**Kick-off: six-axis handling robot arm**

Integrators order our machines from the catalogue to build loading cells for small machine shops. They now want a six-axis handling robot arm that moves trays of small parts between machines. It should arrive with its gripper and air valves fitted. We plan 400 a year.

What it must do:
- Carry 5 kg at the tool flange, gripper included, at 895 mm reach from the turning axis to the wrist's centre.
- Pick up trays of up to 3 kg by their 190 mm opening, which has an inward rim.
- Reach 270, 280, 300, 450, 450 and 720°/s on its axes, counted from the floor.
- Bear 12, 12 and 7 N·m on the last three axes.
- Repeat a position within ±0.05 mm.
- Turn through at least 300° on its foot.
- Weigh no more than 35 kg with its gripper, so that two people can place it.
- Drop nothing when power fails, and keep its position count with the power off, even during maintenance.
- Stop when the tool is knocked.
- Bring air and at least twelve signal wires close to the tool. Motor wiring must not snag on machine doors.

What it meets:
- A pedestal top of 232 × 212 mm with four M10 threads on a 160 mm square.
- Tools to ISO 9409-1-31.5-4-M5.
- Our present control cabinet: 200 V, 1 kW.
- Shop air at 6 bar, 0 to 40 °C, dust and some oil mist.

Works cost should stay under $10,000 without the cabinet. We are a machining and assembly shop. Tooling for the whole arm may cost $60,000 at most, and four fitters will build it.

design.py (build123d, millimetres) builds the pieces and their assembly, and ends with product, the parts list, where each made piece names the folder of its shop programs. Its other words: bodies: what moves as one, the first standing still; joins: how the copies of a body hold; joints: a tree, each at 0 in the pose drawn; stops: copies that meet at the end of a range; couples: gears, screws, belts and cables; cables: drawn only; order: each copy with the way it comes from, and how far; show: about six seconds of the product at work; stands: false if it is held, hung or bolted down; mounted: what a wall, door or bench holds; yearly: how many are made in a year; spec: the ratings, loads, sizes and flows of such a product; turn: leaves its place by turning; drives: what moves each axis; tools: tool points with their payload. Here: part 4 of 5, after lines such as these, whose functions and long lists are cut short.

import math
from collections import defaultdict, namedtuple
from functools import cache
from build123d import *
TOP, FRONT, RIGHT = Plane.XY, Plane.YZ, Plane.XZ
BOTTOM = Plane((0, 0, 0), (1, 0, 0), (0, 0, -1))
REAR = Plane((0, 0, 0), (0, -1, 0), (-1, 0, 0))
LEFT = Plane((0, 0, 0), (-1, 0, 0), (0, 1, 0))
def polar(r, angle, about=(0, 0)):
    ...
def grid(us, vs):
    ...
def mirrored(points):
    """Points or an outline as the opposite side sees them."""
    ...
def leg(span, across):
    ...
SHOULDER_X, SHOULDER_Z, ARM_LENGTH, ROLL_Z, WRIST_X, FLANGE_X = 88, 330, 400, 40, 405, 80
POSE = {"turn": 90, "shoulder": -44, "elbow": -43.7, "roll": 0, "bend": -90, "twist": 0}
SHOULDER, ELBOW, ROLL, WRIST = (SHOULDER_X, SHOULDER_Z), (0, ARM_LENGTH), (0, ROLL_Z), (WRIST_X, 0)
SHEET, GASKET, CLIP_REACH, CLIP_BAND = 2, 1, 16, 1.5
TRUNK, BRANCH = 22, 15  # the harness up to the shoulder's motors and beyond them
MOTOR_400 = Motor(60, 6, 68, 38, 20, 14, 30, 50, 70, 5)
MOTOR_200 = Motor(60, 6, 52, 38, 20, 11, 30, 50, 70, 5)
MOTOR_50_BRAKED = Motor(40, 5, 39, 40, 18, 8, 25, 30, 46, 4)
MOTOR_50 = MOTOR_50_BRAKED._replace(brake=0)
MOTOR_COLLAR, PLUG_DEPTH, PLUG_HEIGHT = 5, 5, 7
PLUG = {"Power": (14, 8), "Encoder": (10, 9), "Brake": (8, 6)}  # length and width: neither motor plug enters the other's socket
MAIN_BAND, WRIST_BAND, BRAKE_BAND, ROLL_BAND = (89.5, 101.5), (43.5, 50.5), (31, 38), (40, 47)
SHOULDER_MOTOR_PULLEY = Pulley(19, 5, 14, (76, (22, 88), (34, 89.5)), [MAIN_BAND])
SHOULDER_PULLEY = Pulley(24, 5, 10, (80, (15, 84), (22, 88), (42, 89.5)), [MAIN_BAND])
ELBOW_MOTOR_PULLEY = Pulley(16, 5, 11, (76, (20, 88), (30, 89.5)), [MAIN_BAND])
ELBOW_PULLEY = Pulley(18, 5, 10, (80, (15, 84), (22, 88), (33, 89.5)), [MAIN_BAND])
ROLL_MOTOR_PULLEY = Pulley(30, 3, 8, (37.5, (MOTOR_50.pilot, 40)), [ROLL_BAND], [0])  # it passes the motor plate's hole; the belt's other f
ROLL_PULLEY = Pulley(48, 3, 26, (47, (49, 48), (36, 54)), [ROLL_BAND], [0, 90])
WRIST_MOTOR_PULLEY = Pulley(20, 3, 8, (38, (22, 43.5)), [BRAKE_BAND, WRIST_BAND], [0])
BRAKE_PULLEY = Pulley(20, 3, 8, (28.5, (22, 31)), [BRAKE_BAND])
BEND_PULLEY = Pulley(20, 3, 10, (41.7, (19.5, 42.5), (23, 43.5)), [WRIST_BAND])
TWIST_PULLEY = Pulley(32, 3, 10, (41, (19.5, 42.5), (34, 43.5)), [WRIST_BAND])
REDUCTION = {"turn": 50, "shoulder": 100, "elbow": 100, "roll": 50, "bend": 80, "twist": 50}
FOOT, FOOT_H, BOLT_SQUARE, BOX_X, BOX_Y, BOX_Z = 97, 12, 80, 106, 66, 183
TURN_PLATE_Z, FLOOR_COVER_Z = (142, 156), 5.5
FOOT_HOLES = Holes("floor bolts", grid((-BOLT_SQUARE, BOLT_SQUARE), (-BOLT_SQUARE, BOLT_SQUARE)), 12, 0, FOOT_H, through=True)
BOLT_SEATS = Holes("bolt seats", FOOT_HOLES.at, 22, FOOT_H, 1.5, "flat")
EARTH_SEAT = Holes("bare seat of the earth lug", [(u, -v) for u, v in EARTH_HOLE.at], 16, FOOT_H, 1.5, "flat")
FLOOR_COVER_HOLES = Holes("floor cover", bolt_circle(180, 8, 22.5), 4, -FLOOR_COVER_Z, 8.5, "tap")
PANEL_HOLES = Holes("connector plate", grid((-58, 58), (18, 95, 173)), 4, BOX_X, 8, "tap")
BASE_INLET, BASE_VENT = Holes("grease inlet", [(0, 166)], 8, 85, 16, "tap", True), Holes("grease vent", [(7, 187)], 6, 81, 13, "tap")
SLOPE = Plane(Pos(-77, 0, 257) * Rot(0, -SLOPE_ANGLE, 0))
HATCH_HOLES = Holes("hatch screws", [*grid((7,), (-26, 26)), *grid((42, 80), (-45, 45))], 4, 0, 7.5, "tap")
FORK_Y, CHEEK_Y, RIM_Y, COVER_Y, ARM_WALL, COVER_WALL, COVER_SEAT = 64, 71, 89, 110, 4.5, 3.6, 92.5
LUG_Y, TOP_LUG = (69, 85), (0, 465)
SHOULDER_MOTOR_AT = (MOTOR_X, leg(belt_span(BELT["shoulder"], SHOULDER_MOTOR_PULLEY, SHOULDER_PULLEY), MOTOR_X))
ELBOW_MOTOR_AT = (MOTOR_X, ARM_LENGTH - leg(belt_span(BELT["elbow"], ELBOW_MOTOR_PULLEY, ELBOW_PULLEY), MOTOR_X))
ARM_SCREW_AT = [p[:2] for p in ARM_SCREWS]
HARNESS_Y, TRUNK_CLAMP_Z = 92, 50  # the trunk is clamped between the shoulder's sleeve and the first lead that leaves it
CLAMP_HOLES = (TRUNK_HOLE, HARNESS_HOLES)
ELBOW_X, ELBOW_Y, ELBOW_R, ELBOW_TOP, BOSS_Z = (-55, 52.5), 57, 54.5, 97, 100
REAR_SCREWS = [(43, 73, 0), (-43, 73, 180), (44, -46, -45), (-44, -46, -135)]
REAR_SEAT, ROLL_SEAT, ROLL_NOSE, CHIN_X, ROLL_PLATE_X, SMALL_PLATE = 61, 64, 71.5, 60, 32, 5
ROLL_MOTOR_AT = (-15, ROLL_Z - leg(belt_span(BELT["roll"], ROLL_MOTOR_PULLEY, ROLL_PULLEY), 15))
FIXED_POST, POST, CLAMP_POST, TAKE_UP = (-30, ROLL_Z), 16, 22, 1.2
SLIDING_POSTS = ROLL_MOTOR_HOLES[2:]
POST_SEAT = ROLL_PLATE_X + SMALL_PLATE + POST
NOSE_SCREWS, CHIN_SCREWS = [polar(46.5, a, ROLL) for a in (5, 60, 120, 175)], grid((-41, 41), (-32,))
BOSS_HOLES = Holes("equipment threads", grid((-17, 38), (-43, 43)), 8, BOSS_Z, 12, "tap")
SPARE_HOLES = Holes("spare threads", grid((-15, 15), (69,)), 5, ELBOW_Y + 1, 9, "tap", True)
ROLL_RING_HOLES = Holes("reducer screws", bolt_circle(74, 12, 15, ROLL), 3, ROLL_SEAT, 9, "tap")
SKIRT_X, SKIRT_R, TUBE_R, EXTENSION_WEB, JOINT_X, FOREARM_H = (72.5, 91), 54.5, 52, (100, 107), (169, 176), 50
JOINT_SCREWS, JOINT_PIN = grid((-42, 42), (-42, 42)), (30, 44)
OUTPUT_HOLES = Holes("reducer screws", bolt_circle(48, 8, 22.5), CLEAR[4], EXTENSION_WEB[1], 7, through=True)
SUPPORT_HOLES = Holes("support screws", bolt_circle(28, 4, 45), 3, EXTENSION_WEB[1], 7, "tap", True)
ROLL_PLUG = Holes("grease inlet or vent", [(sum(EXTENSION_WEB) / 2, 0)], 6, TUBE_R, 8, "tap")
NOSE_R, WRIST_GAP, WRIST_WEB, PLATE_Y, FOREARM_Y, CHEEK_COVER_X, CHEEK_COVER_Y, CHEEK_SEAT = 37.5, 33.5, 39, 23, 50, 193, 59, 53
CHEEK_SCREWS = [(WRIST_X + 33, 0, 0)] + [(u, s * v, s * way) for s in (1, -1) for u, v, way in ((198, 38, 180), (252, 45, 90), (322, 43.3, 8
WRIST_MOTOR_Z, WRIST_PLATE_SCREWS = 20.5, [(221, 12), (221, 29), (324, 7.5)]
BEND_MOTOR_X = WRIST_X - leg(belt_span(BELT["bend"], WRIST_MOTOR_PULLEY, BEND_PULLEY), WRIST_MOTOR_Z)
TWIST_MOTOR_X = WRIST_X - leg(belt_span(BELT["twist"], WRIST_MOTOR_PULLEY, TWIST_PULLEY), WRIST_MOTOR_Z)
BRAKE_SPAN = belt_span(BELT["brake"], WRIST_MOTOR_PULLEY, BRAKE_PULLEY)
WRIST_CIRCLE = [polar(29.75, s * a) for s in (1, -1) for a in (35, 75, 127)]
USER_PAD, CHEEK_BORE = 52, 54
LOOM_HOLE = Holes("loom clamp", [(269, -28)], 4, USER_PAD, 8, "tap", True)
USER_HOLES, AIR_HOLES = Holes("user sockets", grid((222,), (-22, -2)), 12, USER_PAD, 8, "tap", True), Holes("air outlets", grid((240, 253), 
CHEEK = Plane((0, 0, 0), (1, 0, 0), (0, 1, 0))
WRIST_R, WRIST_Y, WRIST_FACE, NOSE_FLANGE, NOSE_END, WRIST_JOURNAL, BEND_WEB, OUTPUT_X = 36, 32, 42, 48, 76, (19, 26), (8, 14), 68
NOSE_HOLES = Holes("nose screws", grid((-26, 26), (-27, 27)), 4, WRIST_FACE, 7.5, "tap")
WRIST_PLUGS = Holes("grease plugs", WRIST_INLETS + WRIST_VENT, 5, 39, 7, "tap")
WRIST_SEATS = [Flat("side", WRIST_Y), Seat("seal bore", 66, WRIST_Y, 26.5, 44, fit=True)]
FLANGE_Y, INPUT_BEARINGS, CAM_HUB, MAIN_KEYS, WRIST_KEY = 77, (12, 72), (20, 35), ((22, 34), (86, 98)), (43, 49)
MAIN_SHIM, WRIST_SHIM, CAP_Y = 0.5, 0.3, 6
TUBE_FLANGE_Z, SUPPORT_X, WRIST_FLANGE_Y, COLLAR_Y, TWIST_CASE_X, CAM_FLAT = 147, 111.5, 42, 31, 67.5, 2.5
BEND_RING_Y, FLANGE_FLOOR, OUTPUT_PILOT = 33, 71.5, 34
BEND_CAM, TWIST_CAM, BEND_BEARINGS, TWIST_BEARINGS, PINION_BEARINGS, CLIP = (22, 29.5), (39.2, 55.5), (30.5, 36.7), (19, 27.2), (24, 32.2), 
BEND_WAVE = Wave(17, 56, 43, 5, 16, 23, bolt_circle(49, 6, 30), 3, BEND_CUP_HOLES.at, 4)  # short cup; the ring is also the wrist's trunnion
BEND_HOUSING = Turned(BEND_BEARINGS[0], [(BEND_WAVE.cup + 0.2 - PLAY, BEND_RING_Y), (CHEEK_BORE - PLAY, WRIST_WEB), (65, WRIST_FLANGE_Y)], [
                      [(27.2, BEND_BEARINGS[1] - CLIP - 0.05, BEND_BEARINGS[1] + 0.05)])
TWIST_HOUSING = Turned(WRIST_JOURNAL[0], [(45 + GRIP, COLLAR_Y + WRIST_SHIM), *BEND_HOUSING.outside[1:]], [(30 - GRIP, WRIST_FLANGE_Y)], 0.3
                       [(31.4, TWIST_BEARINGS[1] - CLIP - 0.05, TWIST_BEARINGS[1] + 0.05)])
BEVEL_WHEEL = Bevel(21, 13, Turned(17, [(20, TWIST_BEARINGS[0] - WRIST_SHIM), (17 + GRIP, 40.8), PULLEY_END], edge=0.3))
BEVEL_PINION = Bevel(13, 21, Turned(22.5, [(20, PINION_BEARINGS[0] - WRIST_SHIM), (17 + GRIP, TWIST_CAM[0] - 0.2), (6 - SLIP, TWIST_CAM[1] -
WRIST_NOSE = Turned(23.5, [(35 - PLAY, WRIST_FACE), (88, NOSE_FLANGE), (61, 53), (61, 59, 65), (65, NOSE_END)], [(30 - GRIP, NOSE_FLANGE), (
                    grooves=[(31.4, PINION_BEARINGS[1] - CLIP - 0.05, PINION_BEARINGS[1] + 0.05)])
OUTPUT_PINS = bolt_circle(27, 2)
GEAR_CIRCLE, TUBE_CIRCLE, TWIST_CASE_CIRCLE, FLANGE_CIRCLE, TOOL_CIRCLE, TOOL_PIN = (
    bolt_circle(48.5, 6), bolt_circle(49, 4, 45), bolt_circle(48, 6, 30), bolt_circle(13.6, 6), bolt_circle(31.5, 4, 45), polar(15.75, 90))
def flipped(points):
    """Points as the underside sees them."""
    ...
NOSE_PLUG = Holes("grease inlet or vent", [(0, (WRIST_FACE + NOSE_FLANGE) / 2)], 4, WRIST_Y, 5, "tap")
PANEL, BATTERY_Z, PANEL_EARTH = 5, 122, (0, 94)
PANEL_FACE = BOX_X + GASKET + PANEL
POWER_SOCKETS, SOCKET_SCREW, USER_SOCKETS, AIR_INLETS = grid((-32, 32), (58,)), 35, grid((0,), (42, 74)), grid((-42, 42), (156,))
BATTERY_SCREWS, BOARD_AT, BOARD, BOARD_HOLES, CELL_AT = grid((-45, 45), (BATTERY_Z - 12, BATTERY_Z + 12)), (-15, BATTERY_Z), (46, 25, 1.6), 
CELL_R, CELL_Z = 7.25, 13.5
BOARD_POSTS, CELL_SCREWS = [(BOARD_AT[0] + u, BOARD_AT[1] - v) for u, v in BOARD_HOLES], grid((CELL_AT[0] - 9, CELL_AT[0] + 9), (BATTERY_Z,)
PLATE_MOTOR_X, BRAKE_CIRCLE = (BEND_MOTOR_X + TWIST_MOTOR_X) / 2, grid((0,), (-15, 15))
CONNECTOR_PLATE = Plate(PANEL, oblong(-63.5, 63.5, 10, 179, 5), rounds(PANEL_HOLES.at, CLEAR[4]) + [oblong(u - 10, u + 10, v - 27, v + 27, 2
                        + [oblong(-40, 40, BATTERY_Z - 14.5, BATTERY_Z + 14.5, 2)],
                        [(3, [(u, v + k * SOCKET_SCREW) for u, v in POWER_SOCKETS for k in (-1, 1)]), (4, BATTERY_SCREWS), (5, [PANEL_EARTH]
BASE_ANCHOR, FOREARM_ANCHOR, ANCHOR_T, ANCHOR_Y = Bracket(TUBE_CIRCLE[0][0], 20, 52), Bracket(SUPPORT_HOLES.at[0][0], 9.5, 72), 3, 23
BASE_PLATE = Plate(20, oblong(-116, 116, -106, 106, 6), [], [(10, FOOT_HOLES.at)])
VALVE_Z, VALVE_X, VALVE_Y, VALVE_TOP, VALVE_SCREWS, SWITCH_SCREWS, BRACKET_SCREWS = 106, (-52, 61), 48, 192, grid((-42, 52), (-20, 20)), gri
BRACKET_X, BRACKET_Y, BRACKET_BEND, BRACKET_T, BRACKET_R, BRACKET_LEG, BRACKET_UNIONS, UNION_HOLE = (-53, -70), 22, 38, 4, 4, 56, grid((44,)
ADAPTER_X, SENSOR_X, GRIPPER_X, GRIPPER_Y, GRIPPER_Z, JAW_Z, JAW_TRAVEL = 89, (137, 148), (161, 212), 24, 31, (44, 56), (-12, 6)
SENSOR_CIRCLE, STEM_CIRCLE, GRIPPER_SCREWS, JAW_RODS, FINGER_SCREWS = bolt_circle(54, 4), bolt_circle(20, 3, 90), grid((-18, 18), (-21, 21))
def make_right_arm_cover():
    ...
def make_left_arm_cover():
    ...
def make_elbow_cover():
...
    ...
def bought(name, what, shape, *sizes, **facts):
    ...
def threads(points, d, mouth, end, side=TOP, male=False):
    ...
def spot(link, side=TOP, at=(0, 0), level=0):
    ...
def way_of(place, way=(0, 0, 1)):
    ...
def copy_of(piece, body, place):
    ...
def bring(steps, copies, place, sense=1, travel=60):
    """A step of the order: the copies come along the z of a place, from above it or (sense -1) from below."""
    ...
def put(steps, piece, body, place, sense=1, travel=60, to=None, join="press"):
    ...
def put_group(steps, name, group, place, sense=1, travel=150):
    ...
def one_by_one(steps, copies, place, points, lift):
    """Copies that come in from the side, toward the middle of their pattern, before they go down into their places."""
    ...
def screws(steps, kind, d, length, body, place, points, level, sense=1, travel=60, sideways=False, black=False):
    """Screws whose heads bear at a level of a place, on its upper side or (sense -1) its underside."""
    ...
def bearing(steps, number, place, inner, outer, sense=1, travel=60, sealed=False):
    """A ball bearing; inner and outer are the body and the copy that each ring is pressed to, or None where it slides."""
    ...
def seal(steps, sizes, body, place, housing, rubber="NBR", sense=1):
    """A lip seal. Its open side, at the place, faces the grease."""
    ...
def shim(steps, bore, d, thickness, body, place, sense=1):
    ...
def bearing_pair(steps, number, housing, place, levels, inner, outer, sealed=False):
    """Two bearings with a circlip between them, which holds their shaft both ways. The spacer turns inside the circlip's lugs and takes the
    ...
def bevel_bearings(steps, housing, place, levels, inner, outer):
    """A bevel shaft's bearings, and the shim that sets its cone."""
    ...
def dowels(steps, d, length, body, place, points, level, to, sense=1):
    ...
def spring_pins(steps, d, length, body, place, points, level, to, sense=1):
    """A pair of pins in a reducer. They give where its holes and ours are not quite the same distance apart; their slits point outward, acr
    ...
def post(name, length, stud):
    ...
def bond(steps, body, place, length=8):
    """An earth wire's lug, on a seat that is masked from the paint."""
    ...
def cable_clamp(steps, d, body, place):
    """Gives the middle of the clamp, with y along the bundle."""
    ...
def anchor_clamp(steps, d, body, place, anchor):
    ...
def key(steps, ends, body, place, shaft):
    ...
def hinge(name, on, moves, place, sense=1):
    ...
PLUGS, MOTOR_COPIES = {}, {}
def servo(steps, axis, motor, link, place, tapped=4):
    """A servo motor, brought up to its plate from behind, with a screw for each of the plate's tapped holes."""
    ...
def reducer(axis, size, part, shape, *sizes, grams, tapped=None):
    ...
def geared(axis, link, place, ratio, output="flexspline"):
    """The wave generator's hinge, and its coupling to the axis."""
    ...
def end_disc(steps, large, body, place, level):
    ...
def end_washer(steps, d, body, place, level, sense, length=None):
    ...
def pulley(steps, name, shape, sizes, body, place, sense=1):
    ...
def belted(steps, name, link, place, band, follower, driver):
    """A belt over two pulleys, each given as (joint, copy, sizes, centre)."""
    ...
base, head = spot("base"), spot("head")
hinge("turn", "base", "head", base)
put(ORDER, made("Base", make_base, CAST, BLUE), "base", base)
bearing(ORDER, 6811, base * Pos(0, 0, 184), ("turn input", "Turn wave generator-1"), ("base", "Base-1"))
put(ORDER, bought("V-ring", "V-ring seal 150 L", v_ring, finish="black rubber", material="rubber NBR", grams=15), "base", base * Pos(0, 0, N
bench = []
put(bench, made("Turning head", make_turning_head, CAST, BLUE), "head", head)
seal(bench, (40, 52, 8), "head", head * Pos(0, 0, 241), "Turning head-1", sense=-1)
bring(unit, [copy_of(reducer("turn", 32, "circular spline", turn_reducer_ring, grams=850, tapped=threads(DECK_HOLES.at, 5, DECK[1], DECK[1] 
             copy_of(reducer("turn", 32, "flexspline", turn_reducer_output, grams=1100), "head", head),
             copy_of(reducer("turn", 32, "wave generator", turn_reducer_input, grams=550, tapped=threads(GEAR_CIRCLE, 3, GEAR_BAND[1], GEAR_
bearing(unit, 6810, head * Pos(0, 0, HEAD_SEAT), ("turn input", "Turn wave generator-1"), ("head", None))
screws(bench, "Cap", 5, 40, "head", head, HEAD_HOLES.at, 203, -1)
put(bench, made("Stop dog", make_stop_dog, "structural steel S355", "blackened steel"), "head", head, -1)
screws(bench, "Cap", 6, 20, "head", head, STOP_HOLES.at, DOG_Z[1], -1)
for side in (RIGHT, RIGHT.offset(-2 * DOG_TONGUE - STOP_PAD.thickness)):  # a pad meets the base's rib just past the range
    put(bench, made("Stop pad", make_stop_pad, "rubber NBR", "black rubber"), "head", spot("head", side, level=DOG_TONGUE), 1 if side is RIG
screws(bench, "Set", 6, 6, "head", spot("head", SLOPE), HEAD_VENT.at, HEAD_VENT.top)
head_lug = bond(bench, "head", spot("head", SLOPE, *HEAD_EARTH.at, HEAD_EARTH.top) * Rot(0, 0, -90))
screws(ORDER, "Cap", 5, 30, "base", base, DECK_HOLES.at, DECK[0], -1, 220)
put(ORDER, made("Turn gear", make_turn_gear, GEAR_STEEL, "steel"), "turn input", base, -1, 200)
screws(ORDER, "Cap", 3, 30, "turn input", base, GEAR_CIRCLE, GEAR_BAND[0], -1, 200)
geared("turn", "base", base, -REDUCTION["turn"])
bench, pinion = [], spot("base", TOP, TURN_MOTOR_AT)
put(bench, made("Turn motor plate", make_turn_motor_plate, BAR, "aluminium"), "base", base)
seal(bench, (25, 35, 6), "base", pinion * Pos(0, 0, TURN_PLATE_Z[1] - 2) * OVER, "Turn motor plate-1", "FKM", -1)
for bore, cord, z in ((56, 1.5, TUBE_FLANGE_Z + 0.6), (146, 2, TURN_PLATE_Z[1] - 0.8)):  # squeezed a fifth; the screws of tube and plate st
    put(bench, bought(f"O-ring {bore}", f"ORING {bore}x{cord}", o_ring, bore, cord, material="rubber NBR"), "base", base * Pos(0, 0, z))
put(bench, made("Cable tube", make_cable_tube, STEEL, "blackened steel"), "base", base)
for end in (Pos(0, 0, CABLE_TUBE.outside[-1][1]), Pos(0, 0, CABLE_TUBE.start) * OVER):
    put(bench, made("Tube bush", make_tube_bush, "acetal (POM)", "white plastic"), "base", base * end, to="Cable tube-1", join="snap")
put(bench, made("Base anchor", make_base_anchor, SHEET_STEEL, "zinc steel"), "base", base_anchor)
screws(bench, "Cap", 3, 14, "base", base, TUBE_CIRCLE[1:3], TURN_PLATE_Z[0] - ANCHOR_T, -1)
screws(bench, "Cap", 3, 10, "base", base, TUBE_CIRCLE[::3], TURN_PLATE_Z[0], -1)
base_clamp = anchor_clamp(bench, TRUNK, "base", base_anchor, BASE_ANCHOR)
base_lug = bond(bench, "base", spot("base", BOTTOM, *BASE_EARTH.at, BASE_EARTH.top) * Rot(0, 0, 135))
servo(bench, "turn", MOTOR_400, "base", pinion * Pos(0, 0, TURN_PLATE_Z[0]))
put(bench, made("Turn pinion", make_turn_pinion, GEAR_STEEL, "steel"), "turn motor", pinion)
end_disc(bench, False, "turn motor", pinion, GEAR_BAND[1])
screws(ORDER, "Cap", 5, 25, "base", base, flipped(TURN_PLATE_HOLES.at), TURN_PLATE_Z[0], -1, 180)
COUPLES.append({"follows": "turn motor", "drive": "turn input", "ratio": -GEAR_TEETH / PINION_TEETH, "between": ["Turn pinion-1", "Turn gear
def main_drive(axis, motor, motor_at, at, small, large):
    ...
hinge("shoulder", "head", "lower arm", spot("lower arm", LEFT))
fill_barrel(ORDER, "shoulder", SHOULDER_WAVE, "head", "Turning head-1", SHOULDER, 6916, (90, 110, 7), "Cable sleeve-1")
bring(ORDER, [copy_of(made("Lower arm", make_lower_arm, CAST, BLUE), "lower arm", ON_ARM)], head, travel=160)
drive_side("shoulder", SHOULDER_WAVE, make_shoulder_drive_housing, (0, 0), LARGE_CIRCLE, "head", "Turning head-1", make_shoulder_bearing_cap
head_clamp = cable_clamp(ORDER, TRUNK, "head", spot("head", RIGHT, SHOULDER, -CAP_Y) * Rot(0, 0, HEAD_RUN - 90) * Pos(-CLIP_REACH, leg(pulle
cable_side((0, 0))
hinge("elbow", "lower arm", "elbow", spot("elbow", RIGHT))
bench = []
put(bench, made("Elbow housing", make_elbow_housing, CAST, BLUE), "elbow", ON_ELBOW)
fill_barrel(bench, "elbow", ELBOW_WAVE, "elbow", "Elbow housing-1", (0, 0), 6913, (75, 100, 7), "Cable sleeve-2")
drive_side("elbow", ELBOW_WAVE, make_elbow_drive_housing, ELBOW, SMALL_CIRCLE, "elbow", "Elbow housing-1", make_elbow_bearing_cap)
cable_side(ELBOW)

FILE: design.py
main_drive("shoulder", MOTOR_400, SHOULDER_MOTOR_AT, (0, 0), (make_shoulder_motor_pulley, SHOULDER_MOTOR_PULLEY), (make_shoulder_pulley, SHOULDER_PULLEY))
main_drive("elbow", MOTOR_200, ELBOW_MOTOR_AT, ELBOW, (make_elbow_motor_pulley, ELBOW_MOTOR_PULLEY), (make_elbow_pulley, ELBOW_PULLEY))

# Axis 4: reducer, motor and belt are built up and tensioned on the roll housing, which then closes the elbow's front.
# In service the belt is tensioned with the rear cover off: slacken the clamp post from behind and the two screws in the chin from the front, and press the motor down.
# The motor and its pulley come out backward, after its four screws.
front, roll, bench = spot("elbow", FRONT), spot("elbow", FRONT, ROLL), []
hinge("roll", "elbow", "forearm", roll)
bring(bench, [copy_of(made("Roll housing", make_roll_housing, BAR, BLUE), "elbow", ON_ELBOW)], front)
bearing(bench, 6806, roll * Pos(0, 0, ROLL_SEAT - 7), ("roll input", "Roll wave generator-1"), ("elbow", "Roll housing-1"), sealed=True)
bring(bench, [copy_of(reducer("roll", 17, "circular spline", roll_reducer_ring, grams=330), "elbow", roll),
              copy_of(reducer("roll", 17, "flexspline", roll_reducer_output, grams=230, tapped=threads(OUTPUT_HOLES.at, 4, EXTENSION_WEB[0], EXTENSION_WEB[0] - 9.5)), "forearm", roll),
              copy_of(reducer("roll", 17, "wave generator", roll_reducer_input, grams=120), "roll input", roll)], roll)
screws(bench, "Cap", 3, 30, "elbow", front, ROLL_RING_HOLES.at, ROLL_RING_X)
geared("roll", "elbow", roll, -REDUCTION["roll"])
pulley(bench, "Roll pulley", make_roll_pulley, ROLL_PULLEY, "roll input", roll, -1)
drive, shaft = [], front * Pos(*ROLL_MOTOR_AT)
put(drive, made("Roll motor plate", make_roll_motor_plate, BAR, "aluminium"), "elbow", front * Pos(0, 0, ROLL_PLATE_X))
servo(drive, "roll", MOTOR_50_BRAKED, "elbow", shaft * Pos(0, 0, ROLL_PLATE_X), tapped=2)
pulley(drive, "Roll motor pulley", make_roll_motor_pulley, ROLL_MOTOR_PULLEY, "roll motor", shaft)
sliding_post = bought("Sliding post", f"hexagon pillar M4x{POST}, tapped through", tapped_pillar, POST, finish="zinc steel", material="steel", grams=4, threads=threads([(0, 0)], 4, 0, POST))
screws(drive, "Cap", 4, 16, "elbow", front, SLIDING_POSTS, ROLL_PLATE_X - MOTOR_50.flange, -1, motor_length(MOTOR_50_BRAKED))
bring(drive, [copy_of(sliding_post, "elbow", front * Pos(*at, POST_SEAT - POST)) for at in SLIDING_POSTS], front)
put(bench, post("Motor post", POST, 6), "elbow", front * Pos(*FIXED_POST, POST_SEAT) * OVER)
belted(bench, "roll", "elbow", front, ROLL_BAND, ("roll motor", "Roll motor pulley-1", ROLL_MOTOR_PULLEY, ROLL_MOTOR_AT), ("roll input", "Roll pulley-1", ROLL_PULLEY, ROLL))
put_group(bench, "roll motor", drive, front, -1)
for at in SLIDING_POSTS:  # the washers cover the slots
    end_washer(bench, 4, "elbow", front * Pos(*at), CHIN_X, 1, 16)
clamp_post = front * Pos(*FIXED_POST, ROLL_PLATE_X) * OVER
put(bench, post("Clamp post", CLAMP_POST, 12), "elbow", clamp_post)
put_group(ORDER, "roll drive", bench, front)
screws(ORDER, "Cap", 5, 16, "elbow", front, NOSE_SCREWS + CHIN_SCREWS, CHIN_X)
POST_REACH = math.dist(FIXED_POST, ROLL)  # the clamp aims the harness at the roll axis
elbow_clamp = cable_clamp(ORDER, BRANCH, "elbow", clamp_post * Pos(0, 0, CLAMP_POST) * Rot(0, 0, math.degrees(math.acos(CLIP_REACH / POST_REACH))))
screws(ORDER, "Set", 5, 5, "elbow", spot("elbow", RIGHT), SPARE_HOLES.at, ELBOW_Y - 1)  # close the spare threads
ahead = spot("forearm", FRONT)
bring(ORDER, [copy_of(made("Extension", make_extension, CAST, BLUE), "forearm", ON_FOREARM)], ahead)
screws(ORDER, "Cap", 4, 16, "forearm", ahead, OUTPUT_HOLES.at, EXTENSION_WEB[1], travel=100)

put(ORDER, made("Cable support", make_cable_support, STEEL, "zinc steel"), "forearm", ahead, travel=150)
bush = copy_of(made("Support bush", make_support_bush, "acetal (POM)", "white plastic"), "forearm", ahead)
ORDER.append({"put": [bush], "path": [way_of(ON_ELBOW, move) for move in ((-8, 0, 0), (0, 0, 16), (-110, 0, 0))]})  # through the elbow's back, over the reducer
JOINS.append([bush, "Cable support-1", "snap"])  # it is pushed on warm
forearm_anchor = ahead * Pos(0, 0, SUPPORT_X) * Rot(0, 0, -90)
put(ORDER, made("Forearm anchor", make_forearm_anchor, SHEET_STEEL, "zinc steel"), "forearm", forearm_anchor, travel=100)
screws(ORDER, "Cap", 3, 10, "forearm", ahead, SUPPORT_HOLES.at[:2], SUPPORT_X, travel=100)
screws(ORDER, "Cap", 3, 14, "forearm", ahead, SUPPORT_HOLES.at[2:], SUPPORT_X + ANCHOR_T, travel=100)
forearm_clamp = anchor_clamp(ORDER, BRANCH, "forearm", forearm_anchor, FOREARM_ANCHOR)
for side in (TOP, BOTTOM):
    screws(ORDER, "Set", 6, 6, "forearm", spot("forearm", side), ROLL_PLUG.at, ROLL_PLUG.top - 0.5)
dowels(ORDER, 4, 10, "forearm", ahead, [JOINT_PIN], JOINT_X[1] - 5, "Extension-1")
bring(ORDER, [copy_of(made("Forearm", make_forearm, CAST, BLUE), "forearm", ON_FOREARM)], ahead)
screws(ORDER, "Cap", 6, 20, "forearm", ahead, JOINT_SCREWS, JOINT_X[0], -1, sideways=True)

# Axes 5 and 6: the wrist is built on the bench and carried between the cheeks as the shoulder is.
nose, left, right, bench = spot("wrist", FRONT), spot("wrist", LEFT), spot("wrist", RIGHT), []
hinge("bend", "forearm", "wrist", right)
hinge("twist", "wrist", "flange", nose)
put(bench, made("Wrist body", make_wrist_body, CAST, BLUE), "wrist", ON_WRIST)
put(bench, reducer("bend", BEND_WAVE.size, "flexspline", bend_flexspline, grams=30, tapped=threads(BEND_WAVE.cup_holes, 4, BEND_WEB[1], BEND_WEB[1] + 6.4)), "wrist", left)
screws(bench, "Cap", 4, 12, "wrist", left, BEND_WAVE.cup_holes, BEND_WEB[0], -1)
for side, number, journal in ((left, 6810, "Bend circular spline-1"), (right, 6809, "Twist housing-1")):
    bearing(bench, number, side * Pos(0, 0, WRIST_JOURNAL[0]), ("forearm", journal), ("wrist", "Wrist body-1"))
    seal(bench, (56, 66, 5), "wrist", side * Pos(0, 0, WRIST_SEATS[1].floor), "Wrist body-1")
# Circular spline and collar stay with the wrist, so both housings unbolt from the cheeks. The collar is clamped; the shim behind it preloads the wrist's bearings.
put(bench, reducer("bend", BEND_WAVE.size, "circular spline", bend_reducer_ring, grams=80, tapped=threads(BEND_WAVE.ring_holes, 3, BEND_RING_Y, BEND_RING_Y - 6)), "forearm", spot("forearm", CHEEK, WRIST))
put(bench, made("Twist collar", make_twist_collar, STEEL, "blackened steel"), "forearm", right)
put(bench, bought("O-ring 45", "ORING 45x1", o_ring, 45, 1, material="rubber NBR"), "forearm", right * Pos(0, 0, COLLAR_Y - 0.8))
screws(bench, "Button", 5, 6, "wrist", ON_WRIST, WRIST_PLUGS.at, WRIST_PLUGS.top)
drive, pinion = [], nose * Rot(0, 0, 180)
put(drive, made("Wrist nose", make_wrist_nose, BAR, BLUE), "wrist", nose)
bevel_bearings(drive, WRIST_NOSE, nose, PINION_BEARINGS, ("twist input", "Bevel pinion-1"), ("wrist", "Wrist nose-1"))
put(drive, made("Bevel pinion", make_bevel_pinion, GEAR_STEEL, "steel"), "twist input", pinion, -1)
put(drive, reducer("twist", 14, "wave generator", wave_generator, 36, (49.5, 55), 20, TWIST_CAM, 6, grams=50), "twist input", pinion)
end_washer(drive, 3, "twist input", pinion, TWIST_CAM[1], 1)
bring(drive, [copy_of(reducer("twist", 14, "circular spline", twist_reducer_ring, grams=170), "wrist", nose),
              copy_of(reducer("twist", 14, "flexspline", twist_reducer_output, grams=65, tapped=threads(FLANGE_CIRCLE, 3, OUTPUT_X + 1, OUTPUT_X - 5.5)), "flange", nose)], nose)
screws(drive, "Cap", 3, 25, "wrist", nose, TWIST_CASE_CIRCLE, TWIST_CASE_X)
seal(drive, (40, 56, 5), "wrist", nose * Pos(0, 0, NOSE_END - 5), "Wrist nose-1")
spring_pins(drive, 4, 10, "flange", nose, OUTPUT_PINS, OUTPUT_X - 4, "Twist flexspline-1")
put(drive, made("Tool flange", make_tool_flange, STEEL, "nickel"), "flange", nose)
screws(drive, "Cap", 3, 8, "flange", nose, FLANGE_CIRCLE, FLANGE_FLOOR)  # their heads leave 5.5 of the bore to the tool's spigot
for side in (FRONT, REAR):
    screws(drive, "Set", 4, 4, "wrist", nose * side.location, NOSE_PLUG.at, NOSE_PLUG.top)
geared("twist", "wrist", nose, -REDUCTION["twist"])
put_group(bench, "wrist nose", drive, nose)
screws(bench, "Cap", 4, 12, "wrist", nose, NOSE_HOLES.at, NOSE_FLANGE)
put_group(ORDER, "wrist", bench, ahead)

left, right, bench = spot("forearm", CHEEK, WRIST), spot("forearm", RIGHT, WRIST), []
put(bench, made("Bend housing", make_bend_housing, BAR, "aluminium"), "forearm", left)
bearing_pair(bench, 6803, BEND_HOUSING, left, BEND_BEARINGS, ("bend input", "Bend shaft-1"), ("forearm", "Bend housing-1"), sealed=True)
put(bench, made("Bend shaft", make_bend_shaft, STEEL, "blackened steel"), "bend input", left, -1)
put(bench, reducer("bend", BEND_WAVE.size, "wave generator", wave_generator, BEND_WAVE.cup, (24, 29), 12, BEND_CAM, 6, grams=45), "bend input", left, -1)
end_washer(bench, 3, "bend input", left, BEND_CAM[0], -1)
key(bench, WRIST_KEY, "bend input", left, "Bend shaft-1")
pulley(bench, "Bend pulley", make_bend_pulley, BEND_PULLEY, "bend input", left)
put_group(ORDER, "bend drive", bench, left)
screws(ORDER, "Cap", 3, 12, "forearm", left, BEND_WAVE.ring_holes, WRIST_FLANGE_Y - 2)
geared("bend", "forearm", left, REDUCTION["bend"])
bench, wheel = [], spot("wrist", RIGHT) * Rot(0, 0, 180)
put(bench, made("Twist housing", make_twist_housing, BAR, "aluminium"), "forearm", right)
bevel_bearings(bench, TWIST_HOUSING, right, TWIST_BEARINGS, ("twist bevel", "Bevel wheel-1"), ("forearm", "Twist housing-1"))
seal(bench, (20, 30, 4), "forearm", right * Pos(0, 0, 36.5), "Twist housing-1")
put(bench, made("Bevel wheel", make_bevel_wheel, GEAR_STEEL, "steel"), "twist bevel", wheel, -1)
put(bench, made("Seal sleeve", make_seal_sleeve, STEEL, "blackened steel"), "twist bevel", wheel, to="Bevel wheel-1")
key(bench, WRIST_KEY, "twist bevel", wheel, "Bevel wheel-1")
pulley(bench, "Twist pulley", make_twist_pulley, TWIST_PULLEY, "twist bevel", wheel)
shim(bench, 45, 53, WRIST_SHIM, "forearm", right * Pos(0, 0, COLLAR_Y), -1)
put_group(ORDER, "twist drive", bench, right)
hinge("twist bevel", "wrist", "twist bevel", wheel)  # it runs in the forearm, on the bend axis; counted from the wrist, so the turn that its motor adds when axis 5 moves is left out
COUPLES.append({"follows": "twist bevel", "drive": "twist input", "ratio": -BEVEL_PINION.teeth / BEVEL_WHEEL.teeth, "between": ["Bevel wheel-1", "Bevel pinion-1"]})
for side in (left, right):
    screws(ORDER, "Cap", 3, 8, "forearm", side, WRIST_CIRCLE, WRIST_FLANGE_Y)
for axis, side, x, joint, sizes in (("bend", CHEEK, BEND_MOTOR_X, "bend input", BEND_PULLEY), ("twist", RIGHT, TWIST_MOTOR_X, "twist bevel", TWIST_PULLEY)):
    cheek, bench = spot("forearm", side), []
    motor_at, brake_at = (x, -WRIST_MOTOR_Z), (x - BRAKE_SPAN, -WRIST_MOTOR_Z)
    brake = cheek * Pos(*brake_at, PLATE_Y)
    put(bench, made("Wrist motor plate", make_wrist_motor_plate, BAR, "aluminium"), "forearm", cheek * Pos(x - PLATE_MOTOR_X, 0, PLATE_Y + SMALL_PLATE) * OVER)
    servo(bench, axis, MOTOR_50, "forearm", cheek * Pos(*motor_at, PLATE_Y))
    what = "spring-applied shaft brake 24 V 6 W 0.3 N m"
    coil, _ = bring(bench, [copy_of(bought("Brake body", what, brake_body, finish="zinc steel", material="steel", grams=120, threads=threads(BRAKE_CIRCLE, 3, 0, -6)), "forearm", brake),
                            copy_of(bought("Brake rotor", what, brake_rotor, finish="steel", material="steel", grams=25, threads=threads([(0, 0)], 4, 14.5, 4.5)), f"{axis} brake", brake)], brake, -1)
    screws(bench, "Button", 3, 10, "forearm", brake, BRAKE_CIRCLE, SMALL_PLATE)
    PLUGS[axis, "Brake"] = brake * Pos(0, 10, -28)
    put(bench, bought("Brake plug", "keyed 2-pole brake plug", plug, "Brake", finish="black plastic", material="PA6", grams=3), "forearm", PLUGS[axis, "Brake"], -1, 12, coil)  # it latches
    hinge(f"{axis} brake", "forearm", f"{axis} brake", brake)
    held = (f"{axis} brake", pulley(bench, "Brake pulley", make_brake_pulley, BRAKE_PULLEY, f"{axis} brake", cheek * Pos(*brake_at)), BRAKE_PULLEY, brake_at)
    driver = (f"{axis} motor", pulley(bench, "Wrist motor pulley", make_wrist_motor_pulley, WRIST_MOTOR_PULLEY, f"{axis} motor", cheek * Pos(*motor_at)), WRIST_MOTOR_PULLEY, motor_at)
    belted(bench, "brake", "forearm", cheek, BRAKE_BAND, held, driver)
    end_disc(bench, False, f"{axis} brake", cheek * Pos(*brake_at), BRAKE_BAND[1])
    put_group(ORDER, f"{axis} motor", bench, cheek, travel=100)
    screws(ORDER, "Button", 4, 12, "forearm", cheek, flipped(WRIST_PLATE_SCREWS), PLATE_Y + SMALL_PLATE)
    belted(ORDER, axis, "forearm", cheek, WRIST_BAND, driver, (joint, f"{axis.capitalize()} pulley-1", sizes, WRIST))
    end_disc(ORDER, axis == "twist", joint, cheek * Pos(*WRIST), WRIST_BAND[1])

# Connectors, the encoders' battery, grease plugs and covers.
user_socket, tool_socket = (bought(name, f"panel socket M12x1, {poles} poles, 30 V {amps} A", bulkhead, 12, 8, 15, 8, 9, finish="nickel", material="brass C360", grams=14, threads=threads([(0, 0)], 12, 0, -8, male=True))
                            for name, poles, amps in (("User socket", 8, 2), ("Tool socket", 12, 1.5)))
air_inlet = bought("Air inlet", "bulkhead union M12x1, G1/4 to 4 mm tube", bulkhead, 12, 6, 19, 16, 13.157, 4, finish="nickel", material="brass C360", grams=25,
                   threads=threads([(0, 0)], 12, 0, -6, male=True) + [{"male": False, "d": 13.157, "pitch": 1.337, "from": [0, 0, 16], "to": [0, 0, 8]}])
air_outlet = bought("Air outlet", "bulkhead push-in union M8 for 4 mm tube", bulkhead, 8, 8, 10, 8, 4, 4, finish="nickel", material="brass C360", grams=7, threads=threads([(0, 0)], 8, 0, -8, male=True))
for piece, points in ((user_socket, USER_HOLES.at[:1]), (tool_socket, USER_HOLES.at[1:]), (air_outlet, AIR_HOLES.at)):
    bring(ORDER, [copy_of(piece, "forearm", ON_FOREARM * Pos(*at, USER_PAD)) for at in points], ON_FOREARM)
for bundle, holes in zip((TRUNK, BRANCH), CLAMP_HOLES):
    for at in holes.at:
        cable_clamp(ORDER, bundle, "lower arm", spot("lower arm", RIGHT, at, holes.top))
cable_clamp(ORDER, 14, "forearm", spot("forearm", TOP, *LOOM_HOLE.at, USER_PAD) * Rot(0, 0, -90))
rear, bench = spot("base", REAR), []
put(ORDER, made("Panel gasket", make_panel_gasket, "rubber NBR", "black rubber"), "base", rear * Pos(0, 0, BOX_X))
panel = []
put(panel, made("Connector plate", make_connector_plate, BAR, BLUE), "base", rear * Pos(0, 0, BOX_X + GASKET))
panel_lug = bond(panel, "base", rear * Pos(*PANEL_EARTH, BOX_X + GASKET) * OVER * Rot(0, 0, -90), 6)
put_group(ORDER, "panel", panel, rear)
screws(ORDER, "Button", 4, 12, "base", rear, PANEL_HOLES.at, PANEL_FACE)
encoder_socket, controller_socket = (bought(name, f"heavy-duty panel connector, 40 poles and earth, 250 V 10 A, code {code}", power_socket, side, finish="grey paint", material="aluminium A380", grams=70)
                                     for name, code, side in (("Encoder socket", "A", -1), ("Controller socket", "B", 1)))
for piece, points in ((encoder_socket, POWER_SOCKETS[:1]), (controller_socket, POWER_SOCKETS[1:]), (user_socket, USER_SOCKETS[:1]), (tool_socket, USER_SOCKETS[1:]), (air_inlet, AIR_INLETS)):
    bring(ORDER, [copy_of(piece, "base", rear * Pos(*at, PANEL_FACE)) for at in points], rear)
screws(ORDER, "Button", 3, 8, "base", rear, CONNECTOR_PLATE.tapped[0][1], PANEL_FACE + 4.5)
put(bench, made("Battery plate", make_battery_plate, SHEET_STEEL, BLUE), "base", rear * Pos(0, 0, PANEL_FACE))
for at in BOARD_POSTS:
    put(bench, bought("Standoff", "STANDOFF M3x8", washer, 3, 4.2, 8), "base", rear * Pos(*at, PANEL_FACE + SHEET) * OVER, -1, to="Battery plate-1")  # self-clinching
board = rear * Pos(*BOARD_AT, PANEL_FACE + SHEET - 8) * OVER
put(bench, made("Battery board", make_battery_board, "FR4", "green plastic"), "base", board)
screws(bench, "Button", 3, 6, "base", board, BOARD_HOLES, BOARD[2])
holder = rear * Pos(*CELL_AT, PANEL_FACE) * OVER
put(bench, bought("Battery holder", "screw-on clip for a 14.5 mm cell", battery_holder, finish="black plastic", material="PA6", grams=4, threads=threads(grid((-9, 9), (0,)), 3, 0, 5)), "base", holder)
screws(bench, "Button", 3, 6, "base", rear, CELL_SCREWS, PANEL_FACE + SHEET)
put(bench, bought("Battery", "lithium cell 3.6 V ER3, sleeved, with lead and plug", battery, finish="#5a3c8c plastic", material="steel", grams=10), "base",
    holder * FRONT.location * Pos(0, CELL_Z, 0), travel=30, to="Battery holder-1", join="clamp")
put_group(ORDER, "battery", bench, rear)
screws(ORDER, "Button", 4, 6, "base", rear, BATTERY_SCREWS, PANEL_FACE + SHEET)
under = spot("base", BOTTOM, level=-FLOOR_COVER_Z)
put(ORDER, made("Floor gasket", make_floor_gasket, "rubber NBR", "black rubber"), "base", under)
put(ORDER, made("Floor cover", make_floor_cover, "aluminium 5052-H32", BLUE), "base", under * Pos(0, 0, GASKET))
screws(ORDER, "Button", 4, 10, "base", under, FLOOR_COVER_HOLES.at, GASKET + SHEET)
for hole in (BASE_INLET, BASE_VENT):
    screws(ORDER, "Set", hole.d, hole.d, "base", spot("base", FRONT), hole.at, hole.top)
put(ORDER, made("Head cover", make_head_cover, "aluminium 5052-H32", BLUE), "head", spot("head", SLOPE), travel=8)
screws(ORDER, "Button", 4, 8, "head", spot("head", SLOPE), HATCH_HOLES.at, SHEET, travel=12)
for side, piece in ((RIGHT, made("Right arm cover", make_right_arm_cover, CAST, BLUE)), (LEFT, made("Left arm cover", make_left_arm_cover, CAST, BLUE))):
    put(ORDER, piece, "lower arm", spot("lower arm", side))
    screws(ORDER, "Button", 5, 10, "lower arm", spot("lower arm", side), ARM_SCREW_AT if side is RIGHT else mirrored(ARM_SCREW_AT), COVER_SEAT)
screws(ORDER, "Cap", 6, 12, "lower arm", spot("lower arm", RIGHT), [TOP_LUG], LUG_Y[1], black=True)  # for the elbow's optional stop
bring(ORDER, [copy_of(made("Elbow cover", make_elbow_cover, CAST, BLUE), "elbow", ON_ELBOW)], spot("elbow", REAR))
screws(ORDER, "Cap", 4, 12, "elbow", spot("elbow", REAR), [p[:2] for p in REAR_SCREWS], REAR_SEAT)

for side in (RIGHT, CHEEK):
    put(ORDER, made("Forearm cover", make_forearm_cover, CAST, BLUE), "forearm", spot("forearm", side))
    screws(ORDER, "Button", 4, 10, "forearm", spot("forearm", side), [p[:2] for p in CHEEK_SCREWS], CHEEK_SEAT)

# On site: base plate, floor bolts, earth lead, valve island and gripper.
put(ORDER, made("Base plate", make_base_plate, BAR, "#e4e0d4 paint"), "base", base * Pos(0, 0, -BASE_PLATE.thickness), -1)
seat = BOLT_SEATS.top - BOLT_SEATS.depth
one_by_one(ORDER, [copy_of(bought("Washer M10", "ISO7089 M10", washer, 10.5, 20, 2), "base", base * Pos(*at, seat)) for at in FOOT_HOLES.at], base, FOOT_HOLES.at, 10)
screws(ORDER, "Cap", 10, 30, "base", base, FOOT_HOLES.at, seat + 2, sideways=True)
lug = base * Pos(*EARTH_SEAT.at[0], FOOT_H - EARTH_SEAT.depth) * Rot(0, 0, -25)
put(ORDER, bought("Earth lug", "ring terminal M5, 5.5 mm2", cable_lug, finish="yellow plastic", material="copper", grams=2), "base", lug)
screws(ORDER, "Button", 5, 10, "base", lug, [(0, 0)], 1)
put(ORDER, made("Valve plate", make_valve_plate, "aluminium 5052-H32", "aluminium"), "elbow", ON_ELBOW * Pos(0, 0, BOSS_Z))
screws(ORDER, "Cap", 8, 16, "elbow", ON_ELBOW, BOSS_HOLES.at, VALVE_Z)
bench = []
put(bench, made("Hose bracket", make_hose_bracket, "stainless steel 304", "stainless steel"), "elbow", ON_ELBOW * Pos(0, 0, VALVE_Z))
slope = ON_ELBOW * Pos(0, 0, VALVE_Z) * BRACKET_SLOPE.location
union = bought("Exhaust union", "bulkhead push-in union M12x1 for 6 mm tube", bulkhead, 12, 10, 15, 8, 6, 4, finish="nickel", material="brass C360", grams=12, threads=threads([(0, 0)], 12, 0, -10, male=True))
muffler = bought("Silencer", "sintered exhaust silencer, female M12x1", silencer, finish="nickel", material="brass C360", grams=10, threads=threads([(0, 0)], 12, 0, -7))
bring(bench, [copy_of(union, "elbow", slope * Pos(*at, BRACKET_T)) for at in BRACKET_UNIONS], slope)
bring(bench, [copy_of(muffler, "elbow", slope * Pos(*at)) for at in BRACKET_UNIONS], slope, -1)
put_group(ORDER, "hose bracket", bench, ON_ELBOW)
screws(ORDER, "Button", 4, 10, "elbow", ON_ELBOW, BRACKET_SCREWS, VALVE_Z + BRACKET_T)
put(ORDER, bought("Valve island", "valve island, six 5/2 valves 24 V 1 W with spring return, with bus node and two inputs", valve_island, finish="#d8d8d2 plastic", material="PA6-GF30", grams=750,
                  threads=threads(SWITCH_SCREWS, 3, VALVE_Y, VALVE_Y - 7, RIGHT) + threads(BUS_SCREWS, 3, -VALVE_X[0], -VALVE_X[0] - 7, REAR)), "elbow", ON_ELBOW)
screws(ORDER, "Cap", 4, 12, "elbow", ON_ELBOW, VALVE_SCREWS, VALVE_Z + 6, travel=100)
bring(ORDER, [copy_of(bought("Bus plug", "fieldbus terminating plug, D-sub 9", bus_plug, finish="black plastic", material="PA6", grams=30), "elbow", ON_ELBOW)], spot("elbow", REAR))
screws(ORDER, "Cap", 3, 10, "elbow", spot("elbow", REAR), BUS_SCREWS, 4 - VALVE_X[0])
bring(ORDER, [copy_of(bought("Pressure regulator", "miniature pressure regulator with switch, 0 to 7 bar", pressure_switch, finish="black plastic", material="PA6-GF30", grams=60), "elbow", ON_ELBOW)], spot("elbow", RIGHT))
screws(ORDER, "Cap", 3, 16, "elbow", spot("elbow", RIGHT), SWITCH_SCREWS, VALVE_Y + 10)
tool = spot("flange", FRONT)
dowels(ORDER, 5, 12, "flange", tool, [TOOL_PIN], FLANGE_X - 6, "Tool flange-1")
# The bare wrist bends 135 degrees each way; with this sensor on it, the cell limits axis 5 to 127.
put(ORDER, made("Tool adapter", make_tool_adapter, BAR, "aluminium"), "flange", tool)
screws(ORDER, "Cap", 5, 10, "flange", tool, TOOL_CIRCLE, ADAPTER_X - 5.2)
put(ORDER, bought("Collision sensor", "robot collision sensor, 80 mm, 24 V", collision_sensor, finish="black paint", material=BAR, grams=480, threads=threads(STEM_CIRCLE, 4, SENSOR_X[1], SENSOR_X[1] - 9)), "flange", tool)
screws(ORDER, "Cap", 4, 16, "flange", tool, SENSOR_CIRCLE, ADAPTER_X + 8)
put(ORDER, made("Gripper plate", make_gripper_plate, BAR, "black paint"), "flange", tool)
screws(ORDER, "Cap", 4, 16, "flange", tool, STEM_CIRCLE, GRIPPER_X[0] - 5)
what, sides = "wide parallel gripper with twin pneumatic cylinders, 6 bar, 36 mm stroke", {"front jaw": spot("flange"), "rear jaw": spot("flange", BOTTOM)}
bring(ORDER, [copy_of(bought("Gripper body", what, gripper_body, finish="aluminium", material=BAR, grams=330), "flange", ON_FLANGE)]
      + [copy_of(bought("Gripper jaw", what, gripper_jaw, finish="dark grey paint", material=BAR, grams=90, threads=threads(FINGER_SCREWS, 5, JAW_Z[1], JAW_Z[1] - 9)), jaw, place) for jaw, place in sides.items()], tool)
screws(ORDER, "Cap", 5, 55, "flange", tool, GRIPPER_SCREWS, GRIPPER_X[1] - 5, travel=70)
for jaw, place in sides.items():  # the fingers spread to grip a tray from inside; the gripper keeps its jaws in step, here each has a slide of its own
    put(ORDER, made("Finger", make_finger, BAR, "black paint"), jaw, place)
    screws(ORDER, "Cap", 5, 20, jaw, place, FINGER_SCREWS, 68)
    JOINTS.append({"name": jaw, "type": "slide", "on": "flange", "moves": jaw, "at": list((place * Pos(*JAW_RODS[0])).position), "axis": way_of(place), "range": list(JAW_TRAVEL)})


# ---- Cables and tubes. The harness is clamped in every link, and runs through the middle of each joint, where it only twists.
CABLES, LEAD, INNER_LAY, OUTER_LAY, OUTER_SIDE = [], 3.6, 5.6, 10.4, 270
MAIN_LEAD, WRIST_LEAD, TOOL_LEAD, EARTH_WIRE = 5.5, 4, 3.8, (2.4, "#a9b81e plastic")  # ETFE cores: 4 x 0.75 and 2 x 0.25 mm2; 6 x 0.25 mm2; 12 x 0.09 mm2; 1.5 mm2


def via(link, *points, place=None):
    return [(link, ((place or FRAME[link]) * Pos(*point)).position) for point in points]


def headings(route):
    return [(b - a).normalized() for (_, a), (_, b) in zip(route, route[1:])]


def beside(route, r, angle):
    """The route of one strand of a bundle, r from its middle."""
    ways, strand = headings(route), []
    offset = Vector(0, 0, 1).cross(ways[0]).normalized().rotate(Axis((0, 0, 0), ways[0]), angle) * r
    for (link, corner), come, go in zip(route, ways[:1] + ways, ways + ways[-1:]):
        offset -= come * offset.dot(come + go) / come.dot(come + go)
        strand.append((link, corner + offset))
    return strand


def cable(route, d=LEAD, finish="black rubber", radius=0):
    """A cable along a route, bent to a radius at each corner."""
    ways, radius = headings(route), radius or 3.5 * d
    turns = [math.radians(come.get_angle(go)) for come, go in zip(ways, ways[1:])]
    needs = [0, *(radius * math.tan(turn / 2) for turn in turns), 0]
    room = [min(1, (b - a).length / (m + n)) for (_, a), (_, b), m, n in zip(route, route[1:], needs, needs[1:])]
    points = [(*route[0], ways[0])]
    for k, (link, corner) in enumerate(route[1:-1]):
        come, go, side = ways[k], ways[k + 1], needs[k + 1] * min(room[k:k + 2])
        middle = [(link, corner + (go - come).normalized() * side * math.tan(turns[k] / 4), (come + go).normalized())] if turns[k] > 0.8 else []
        points += [(link, corner - come * side, come), *middle, (link, corner + go * side, go)]
    points = [a for a, b in zip(points, points[1:] + route[-1:]) if (a[1] - b[1]).length > 0.5] + [(*route[-1], ways[-1])]
    CABLES.append({"d": d, "finish": finish, "through": [[link, [round(c, 2) for c in at], [round(c, 4) for c in way]] for link, at, way in points]})


def into_plug(link, axis, lead, side, straight):
    """A lead's last stretch, into one end of its angled plug."""
    return via(link, *[(side * (PLUG[lead][0] / 2 + k), 0, -PLUG_HEIGHT / 2) for k in (straight, 0)], place=PLUGS[axis, lead])


def from_panel(u, v, depth, strand):
    """A strand from the back of a socket on the connector plate."""
    fall = [(u, v, PANEL_FACE - 24), (u, BATTERY_Z - 20, PANEL_FACE - 24)] if v > BATTERY_Z else [(u, v, PANEL_FACE - depth - 10)]
    return via("base", (u, v, PANEL_FACE - depth), *fall, place=rear) + strand


def through(link, clamp, *lengths):
    return via(link, *[(0, k, 0) for k in lengths], place=clamp)


TRUNK_ROUTE = (via("base", (-48, 0, 58)) + through("base", base_clamp, -32, 13) + via("base", (0, 0, 132)) + via("head", (0, 0, 277))
               + through("head", head_clamp, 52, -27) + via("lower arm", *[(0, -HARNESS_Y, z) for z in (0, 140, 190)]))
HARNESS = (TRUNK_ROUTE + via("lower arm", (0, -HARNESS_Y, ARM_LENGTH)) + through("elbow", elbow_clamp, 42, -leg(POST_REACH, CLIP_REACH)) + via("forearm", (125, 0, 0)) + through("forearm", forearm_clamp, 20, -12))
LAY = {"roll": (331, 291), "bend": (131, 91), "twist": (211, 171), "user": (11, 252), "air": 51, "shoulder": (-16, -44), "elbow": (16, 44), "earth": 66}  # degrees round the bundle


def laid(r, angle, route=HARNESS):
    """One strand of the harness. In the trunk the main motors' leads lie on one side, and push the rest 3 the other way."""
    u, v = polar(r, angle, polar(-3, OUTER_SIDE))
    split = len(TRUNK_ROUTE) - 1
    return beside(route, math.hypot(u, v), math.degrees(math.atan2(v, u)))[:split] + beside(route, r, angle)[split:]


def from_socket(k, strand):
    (u, v), (_, y, z) = POWER_SOCKETS[k], (ON_BASE.inverse() * Pos(strand[0][1])).position
    return from_panel(u - 0.6 * y, v + max(-23, 2 * (z - v)), 12, strand)


for k, (lead, finish) in enumerate((("Power", "black rubber"), ("Encoder", "grey plastic"))):
    for axis in POSE:
        d, half = LEAD if k else MAIN_LEAD if axis in ("turn", "shoulder", "elbow") else WRIST_LEAD, PLUG[lead][0] / 2
        if axis == "turn":
            strand = into_plug("base", axis, lead, -1, 60)
        elif axis in ("shoulder", "elbow"):
            x, z = SHOULDER_MOTOR_AT if axis == "shoulder" else ELBOW_MOTOR_AT
            x, z = x - 27, z - 6 + 12 * k
            trunk = TRUNK_ROUTE[:-2] + via("lower arm", (0, -HARNESS_Y, z - 28))
            strand = laid(OUTER_LAY - k, OUTER_SIDE + LAY[axis][k], trunk) + via("lower arm", (x, -96, z)) + into_plug("lower arm", axis, lead, 1, 27 - half)
        elif axis == "roll":
            x, y = ROLL_PLATE_X - motor_length(MOTOR_50_BRAKED) - PLUG_HEIGHT / 2, 10 - 5 * k
            strand = (laid(INNER_LAY, LAY[axis][k], HARNESS[:-4] + through("elbow", elbow_clamp, 4 * k - 20)) + via("elbow", (x, y, 30 - 5 * k))
                      + into_plug("elbow", axis, lead, 1, y - ROLL_MOTOR_AT[0] - half))
        else:
            strand = laid(INNER_LAY, LAY[axis][k]) + into_plug("forearm", axis, lead, -1, 70)
        cable(from_socket(1 - k, strand), d, finish)
for k, (socket, inlet, (x, y), (x_air, y_air)) in enumerate(zip(USER_SOCKETS, AIR_INLETS, USER_HOLES.at, AIR_HOLES.at)):
    cable(from_panel(*socket, 8, laid(INNER_LAY, LAY["user"][k]) + via("forearm", (x - 10, y / 2, 8), (x, y, 30), (x, y, USER_PAD - 8))), (LEAD, TOOL_LEAD)[k])
    cable(from_panel(*inlet, 6, laid(INNER_LAY * (1 - k), LAY["air"]) + via("forearm", (220, y_air, 16 - 6 * k), (x_air, y_air, 16 - 6 * k), (x_air, y_air, USER_PAD - 8))),
          4, ("#c0281e plastic", "#2f7de0 plastic")[k])
for axis in ("bend", "twist"):
    cable(via("forearm", (0, 0, -PLUG_HEIGHT), (0, 0, -15), (-26, 16, -15), place=PLUGS[axis, "Power"]) + into_plug("forearm", axis, "Brake", 1, BRAKE_SPAN - 26 - PLUG["Brake"][0] / 2), 2.4)
for k, strand in enumerate((via("base", (0, 24, 5), (0, 11, 5), place=panel_lug), via("base", (0, 24, 40), (0, 24, 5), (0, 11, 5), place=base_lug),
                            laid(OUTER_LAY - 1.6, OUTER_SIDE + LAY["earth"])[:5] + via("head", (0, 24, 5), (0, 11, 5), place=head_lug))):
    cable(from_panel(POWER_SOCKETS[1][0] + 4 * k - 6, POWER_SOCKETS[1][1] + 24, 12, strand), *EARTH_WIRE)
cable(via("base", (-18, 6.5, 7.3), (-18, 6.5, 16), (-2, 6.5, 16), place=board) + via("base", (-22, 3, CELL_Z + 3), (-12.5, 3, CELL_Z + 3), place=holder), 2, "#c0281e plastic", 7)
cable(via("base", (16, -5, 7.3), (16, -5, 54), place=board) + via("base", *[(POWER_SOCKETS[0][0] + 6, POWER_SOCKETS[0][1] + 23, PANEL_FACE - k) for k in (60, 12)], place=rear), 2)  # slack to draw the battery plate out

# The user's loom hangs in a loop beside the elbow and in another round the wrist. Two air tubes and a lead go to the tool; supply air and bus come from the forearm's outlets.
# Its slack serves the cell's own moves, not the whole range of axes 4 and 6.
LOOM = (via("elbow", (-100, -10, 140), (-130, -14, 134), (-142, -45, 50), (-118, -88, -26), (-60, -121, -72), (12, -126, -58), (85, -120, 6))
        + via("forearm", (135, -95, 16), (192, -62, 58), (245, -44, 60.5), (285, -44, 60.5), (445, -44, 44), (512, -5, 80), (522, 60, 30)) + via("flange", (90, 95, 45), (180, GRIPPER_Y + 60, 0), (180, GRIPPER_Y, 0)))
PORT_X = VALVE_X[0] - 12
for k, share in ((2, 0.15), (4, 0.5), (6, 0.3), (7, 0.5), (10, 0.75)):  # ties round the loom
    (link, a), (_, b) = LOOM[k:k + 2]
    d = 19 if k < 9 else 13
    tie = bought(f"Cable tie {d:.0f}", "cable tie 4.8 mm, drawn up", washer, d, d + 2.4, 4.8, finish="black plastic", material="PA6", grams=1, flexible=True)
    ORDER.append({"put": [copy_of(tie, link, Plane(a + (b - a) * share, z_dir=b - a).location)], "in_place": "tied"})
for angle, port in ((90, (-10, 140)), (210, (12, 124))):
    cable(via("elbow", (PORT_X, *port), (PORT_X - 12, *port)) + beside(LOOM, 3.8, angle), 6, radius=120)
for angle, port, (x, y), rise in ((30, (-32, 156), USER_HOLES.at[0], 76), (270, (12, 140), AIR_HOLES.at[0], 78)):
    cable(via("elbow", (PORT_X, *port), (PORT_X - 12, *port)) + beside(LOOM, 7.8, angle)[:9] + via("forearm", (x, y, rise), (x, y, USER_PAD + 4)), 4, radius=120)
cable(via("elbow", (PORT_X, -10, 124), (PORT_X - 12, -10, 124)) + beside(LOOM, 3.8, 330)[:-2]  # from an input of the bus node to the collision sensor
      + via("flange", (150, 40, 56), (150, -46, 50), (134, -54, 0), (125, -50, -50), (119, 0, -72), (119, 0, -40)), 5, radius=120)
BLUE_TUBE, REGULATOR_Y = (6, "#2f7de0 plastic", 30), -VALVE_Y - 8
cable(via("elbow", (34, REGULATOR_Y, 115), (64, REGULATOR_Y, 115), (62, -62, 162), (20, -66, 164), (-42, -66, 128), (-92, -55, 98), (-130, -50, 104), (-122, -32, 142), (PORT_X, -32, 140)), *BLUE_TUBE)
cable(via("elbow", (-21, REGULATOR_Y, 115), (-50, REGULATOR_Y - 2, 115), (-80, -68, 100), (-118, -60, 70), (-150, -45, 95), (-130, -32, 124), (PORT_X, -32, 124)), *BLUE_TUBE)
cable(via("elbow", (-9, REGULATOR_Y, 157), (-9, REGULATOR_Y, 176), *[(SWITCH_INPUT[0], -VALVE_Y - k, SWITCH_INPUT[1]) for k in (24, 5)]), 3)  # the pressure switch, to the other input
for at, (y, z), reach in zip(BRACKET_UNIONS, ((12, 156), (-10, 156)), (-182, -168)):  # exhausts, to the silencers on the bracket
    cable(via("elbow", (PORT_X, y, z), (reach, y, z + 6), (reach, y, 118)) + via("elbow", (*at, 34), (*at, BRACKET_T + 4), place=slope), *BLUE_TUBE)
cable(via("base", (0, 11, 5), (0, 62, 5), place=lug) + via("base", (45, 97, 47), (-10, 97, 82), (-75, 154, 73), (-125, 205, 20), (-165, 190, -17), (-200, 165, -17)), 5, "#a9b81e plastic", 30)  # earth

if __name__ == "__main__":
    solid = {name: shape() for name, shape in SHAPES.items()}
    assembly = Compound(children=[
        PLACES["Base"][0] * solid["Base"],  # Base-1
        PLACES["Bearing 6811 inner ring"][0] * solid["Bearing 6811 inner ring"],  # Bearing 6811 inner ring-1
        PLACES["Bearing 6811 outer ring"][0] * solid["Bearing 6811 outer ring"],  # Bearing 6811 outer ring-1
        PLACES["V-ring"][0] * solid["V-ring"],  # V-ring-1
        PLACES["Turning head"][0] * solid["Turning head"],  # Turning head-1
        PLACES["Lip seal 40x52x8"][0] * solid["Lip seal 40x52x8"],  # Lip seal 40x52x8-1
        *[place * solid["Bearing 6810 inner ring"] for place in PLACES["Bearing 6810 inner ring"]],  # Bearing 6810 inner ring
        *[place * solid["Bearing 6810 outer ring"] for place in PLACES["Bearing 6810 outer ring"]],  # Bearing 6810 outer ring
        PLACES["Turn circular spline"][0] * solid["Turn circular spline"],  # Turn circular spline-1
        PLACES["Turn flexspline"][0] * solid["Turn flexspline"],  # Turn flexspline-1
        PLACES["Turn wave generator"][0] * solid["Turn wave generator"],  # Turn wave generator-1
        *[place * solid["Cap screw M5x40"] for place in PLACES["Cap screw M5x40"]],  # Cap screw M5x40
        PLACES["Stop dog"][0] * solid["Stop dog"],  # Stop dog-1
        *[place * solid["Cap screw M5x12"] for place in PLACES["Cap screw M5x12"]],  # Cap screw M5x12
        *[place * solid["Stop pad"] for place in PLACES["Stop pad"]],  # Stop pad
        *[place * solid["Set screw M6x6"] for place in PLACES["Set screw M6x6"]],  # Set screw M6x6
        *[place * solid["Bonding lug"] for place in PLACES["Bonding lug"]],  # Bonding lug
        *[place * solid["Button screw M5x8"] for place in PLACES["Button screw M5x8"]],  # Button screw M5x8
        *[place * solid["Cap screw M5x30"] for place in PLACES["Cap screw M5x30"]],  # Cap screw M5x30
        PLACES["Turn gear"][0] * solid["Turn gear"],  # Turn gear-1
        *[place * solid["Cap screw M3x30"] for place in PLACES["Cap screw M3x30"]],  # Cap screw M3x30
        PLACES["Turn motor plate"][0] * solid["Turn motor plate"],  # Turn motor plate-1
        PLACES["Lip seal 25x35x6"][0] * solid["Lip seal 25x35x6"],  # Lip seal 25x35x6-1
        PLACES["O-ring 56"][0] * solid["O-ring 56"],  # O-ring 56-1
        PLACES["O-ring 146"][0] * solid["O-ring 146"],  # O-ring 146-1
        PLACES["Cable tube"][0] * solid["Cable tube"],  # Cable tube-1
        *[place * solid["Tube bush"] for place in PLACES["Tube bush"]],  # Tube bush
        PLACES["Base anchor"][0] * solid["Base anchor"],  # Base anchor-1
        *[place * solid["Cap screw M3x14"] for place in PLACES["Cap screw M3x14"]],  # Cap screw M3x14
        *[place * solid["Cap screw M3x10"] for place in PLACES["Cap screw M3x10"]],  # Cap screw M3x10
        *[place * solid["Cable clamp 22"] for place in PLACES["Cable clamp 22"]],  # Cable clamp 22
        *[place * solid["Button screw M4x8"] for place in PLACES["Button screw M4x8"]],  # Button screw M4x8
        *[place * solid["Motor 400 W stator"] for place in PLACES["Motor 400 W stator"]],  # Motor 400 W stator
        *[place * solid["Motor 400 W rotor"] for place in PLACES["Motor 400 W rotor"]],  # Motor 400 W rotor
        *[place * solid["Motor 400 W encoder"] for place in PLACES["Motor 400 W encoder"]],  # Motor 400 W encoder
        *[place * solid["Motor 400 W brake"] for place in PLACES["Motor 400 W brake"]],  # Motor 400 W brake
        *[place * solid["Power plug"] for place in PLACES["Power plug"]],  # Power plug
        *[place * solid["Encoder plug"] for place in PLACES["Encoder plug"]],  # Encoder plug
        PLACES["Turn pinion"][0] * solid["Turn pinion"],  # Turn pinion-1
        *[place * solid["Small end disc"] for place in PLACES["Small end disc"]],  # Small end disc
        *[place * solid["Button screw M4x10"] for place in PLACES["Button screw M4x10"]],  # Button screw M4x10
        *[place * solid["Cap screw M5x25"] for place in PLACES["Cap screw M5x25"]],  # Cap screw M5x25
        PLACES["Shoulder circular spline"][0] * solid["Shoulder circular spline"],  # Shoulder circular spline-1
        *[place * solid["Cap screw M4x16"] for place in PLACES["Cap screw M4x16"]],  # Cap screw M4x16
        PLACES["Bearing 6916 inner ring"][0] * solid["Bearing 6916 inner ring"],  # Bearing 6916 inner ring-1
        PLACES["Bearing 6916 outer ring"][0] * solid["Bearing 6916 outer ring"],  # Bearing 6916 outer ring-1
        PLACES["Lip seal 90x110x7"][0] * solid["Lip seal 90x110x7"],  # Lip seal 90x110x7-1
        *[place * solid["Bearing 6913 2RS inner ring"] for place in PLACES["Bearing 6913 2RS inner ring"]],  # Bearing 6913 2RS inner ring
        *[place * solid["Bearing 6913 2RS outer ring"] for place in PLACES["Bearing 6913 2RS outer ring"]],  # Bearing 6913 2RS outer ring
        PLACES["Bearing 6913 inner ring"][0] * solid["Bearing 6913 inner ring"],  # Bearing 6913 inner ring-1
        PLACES["Bearing 6913 outer ring"][0] * solid["Bearing 6913 outer ring"],  # Bearing 6913 outer ring-1
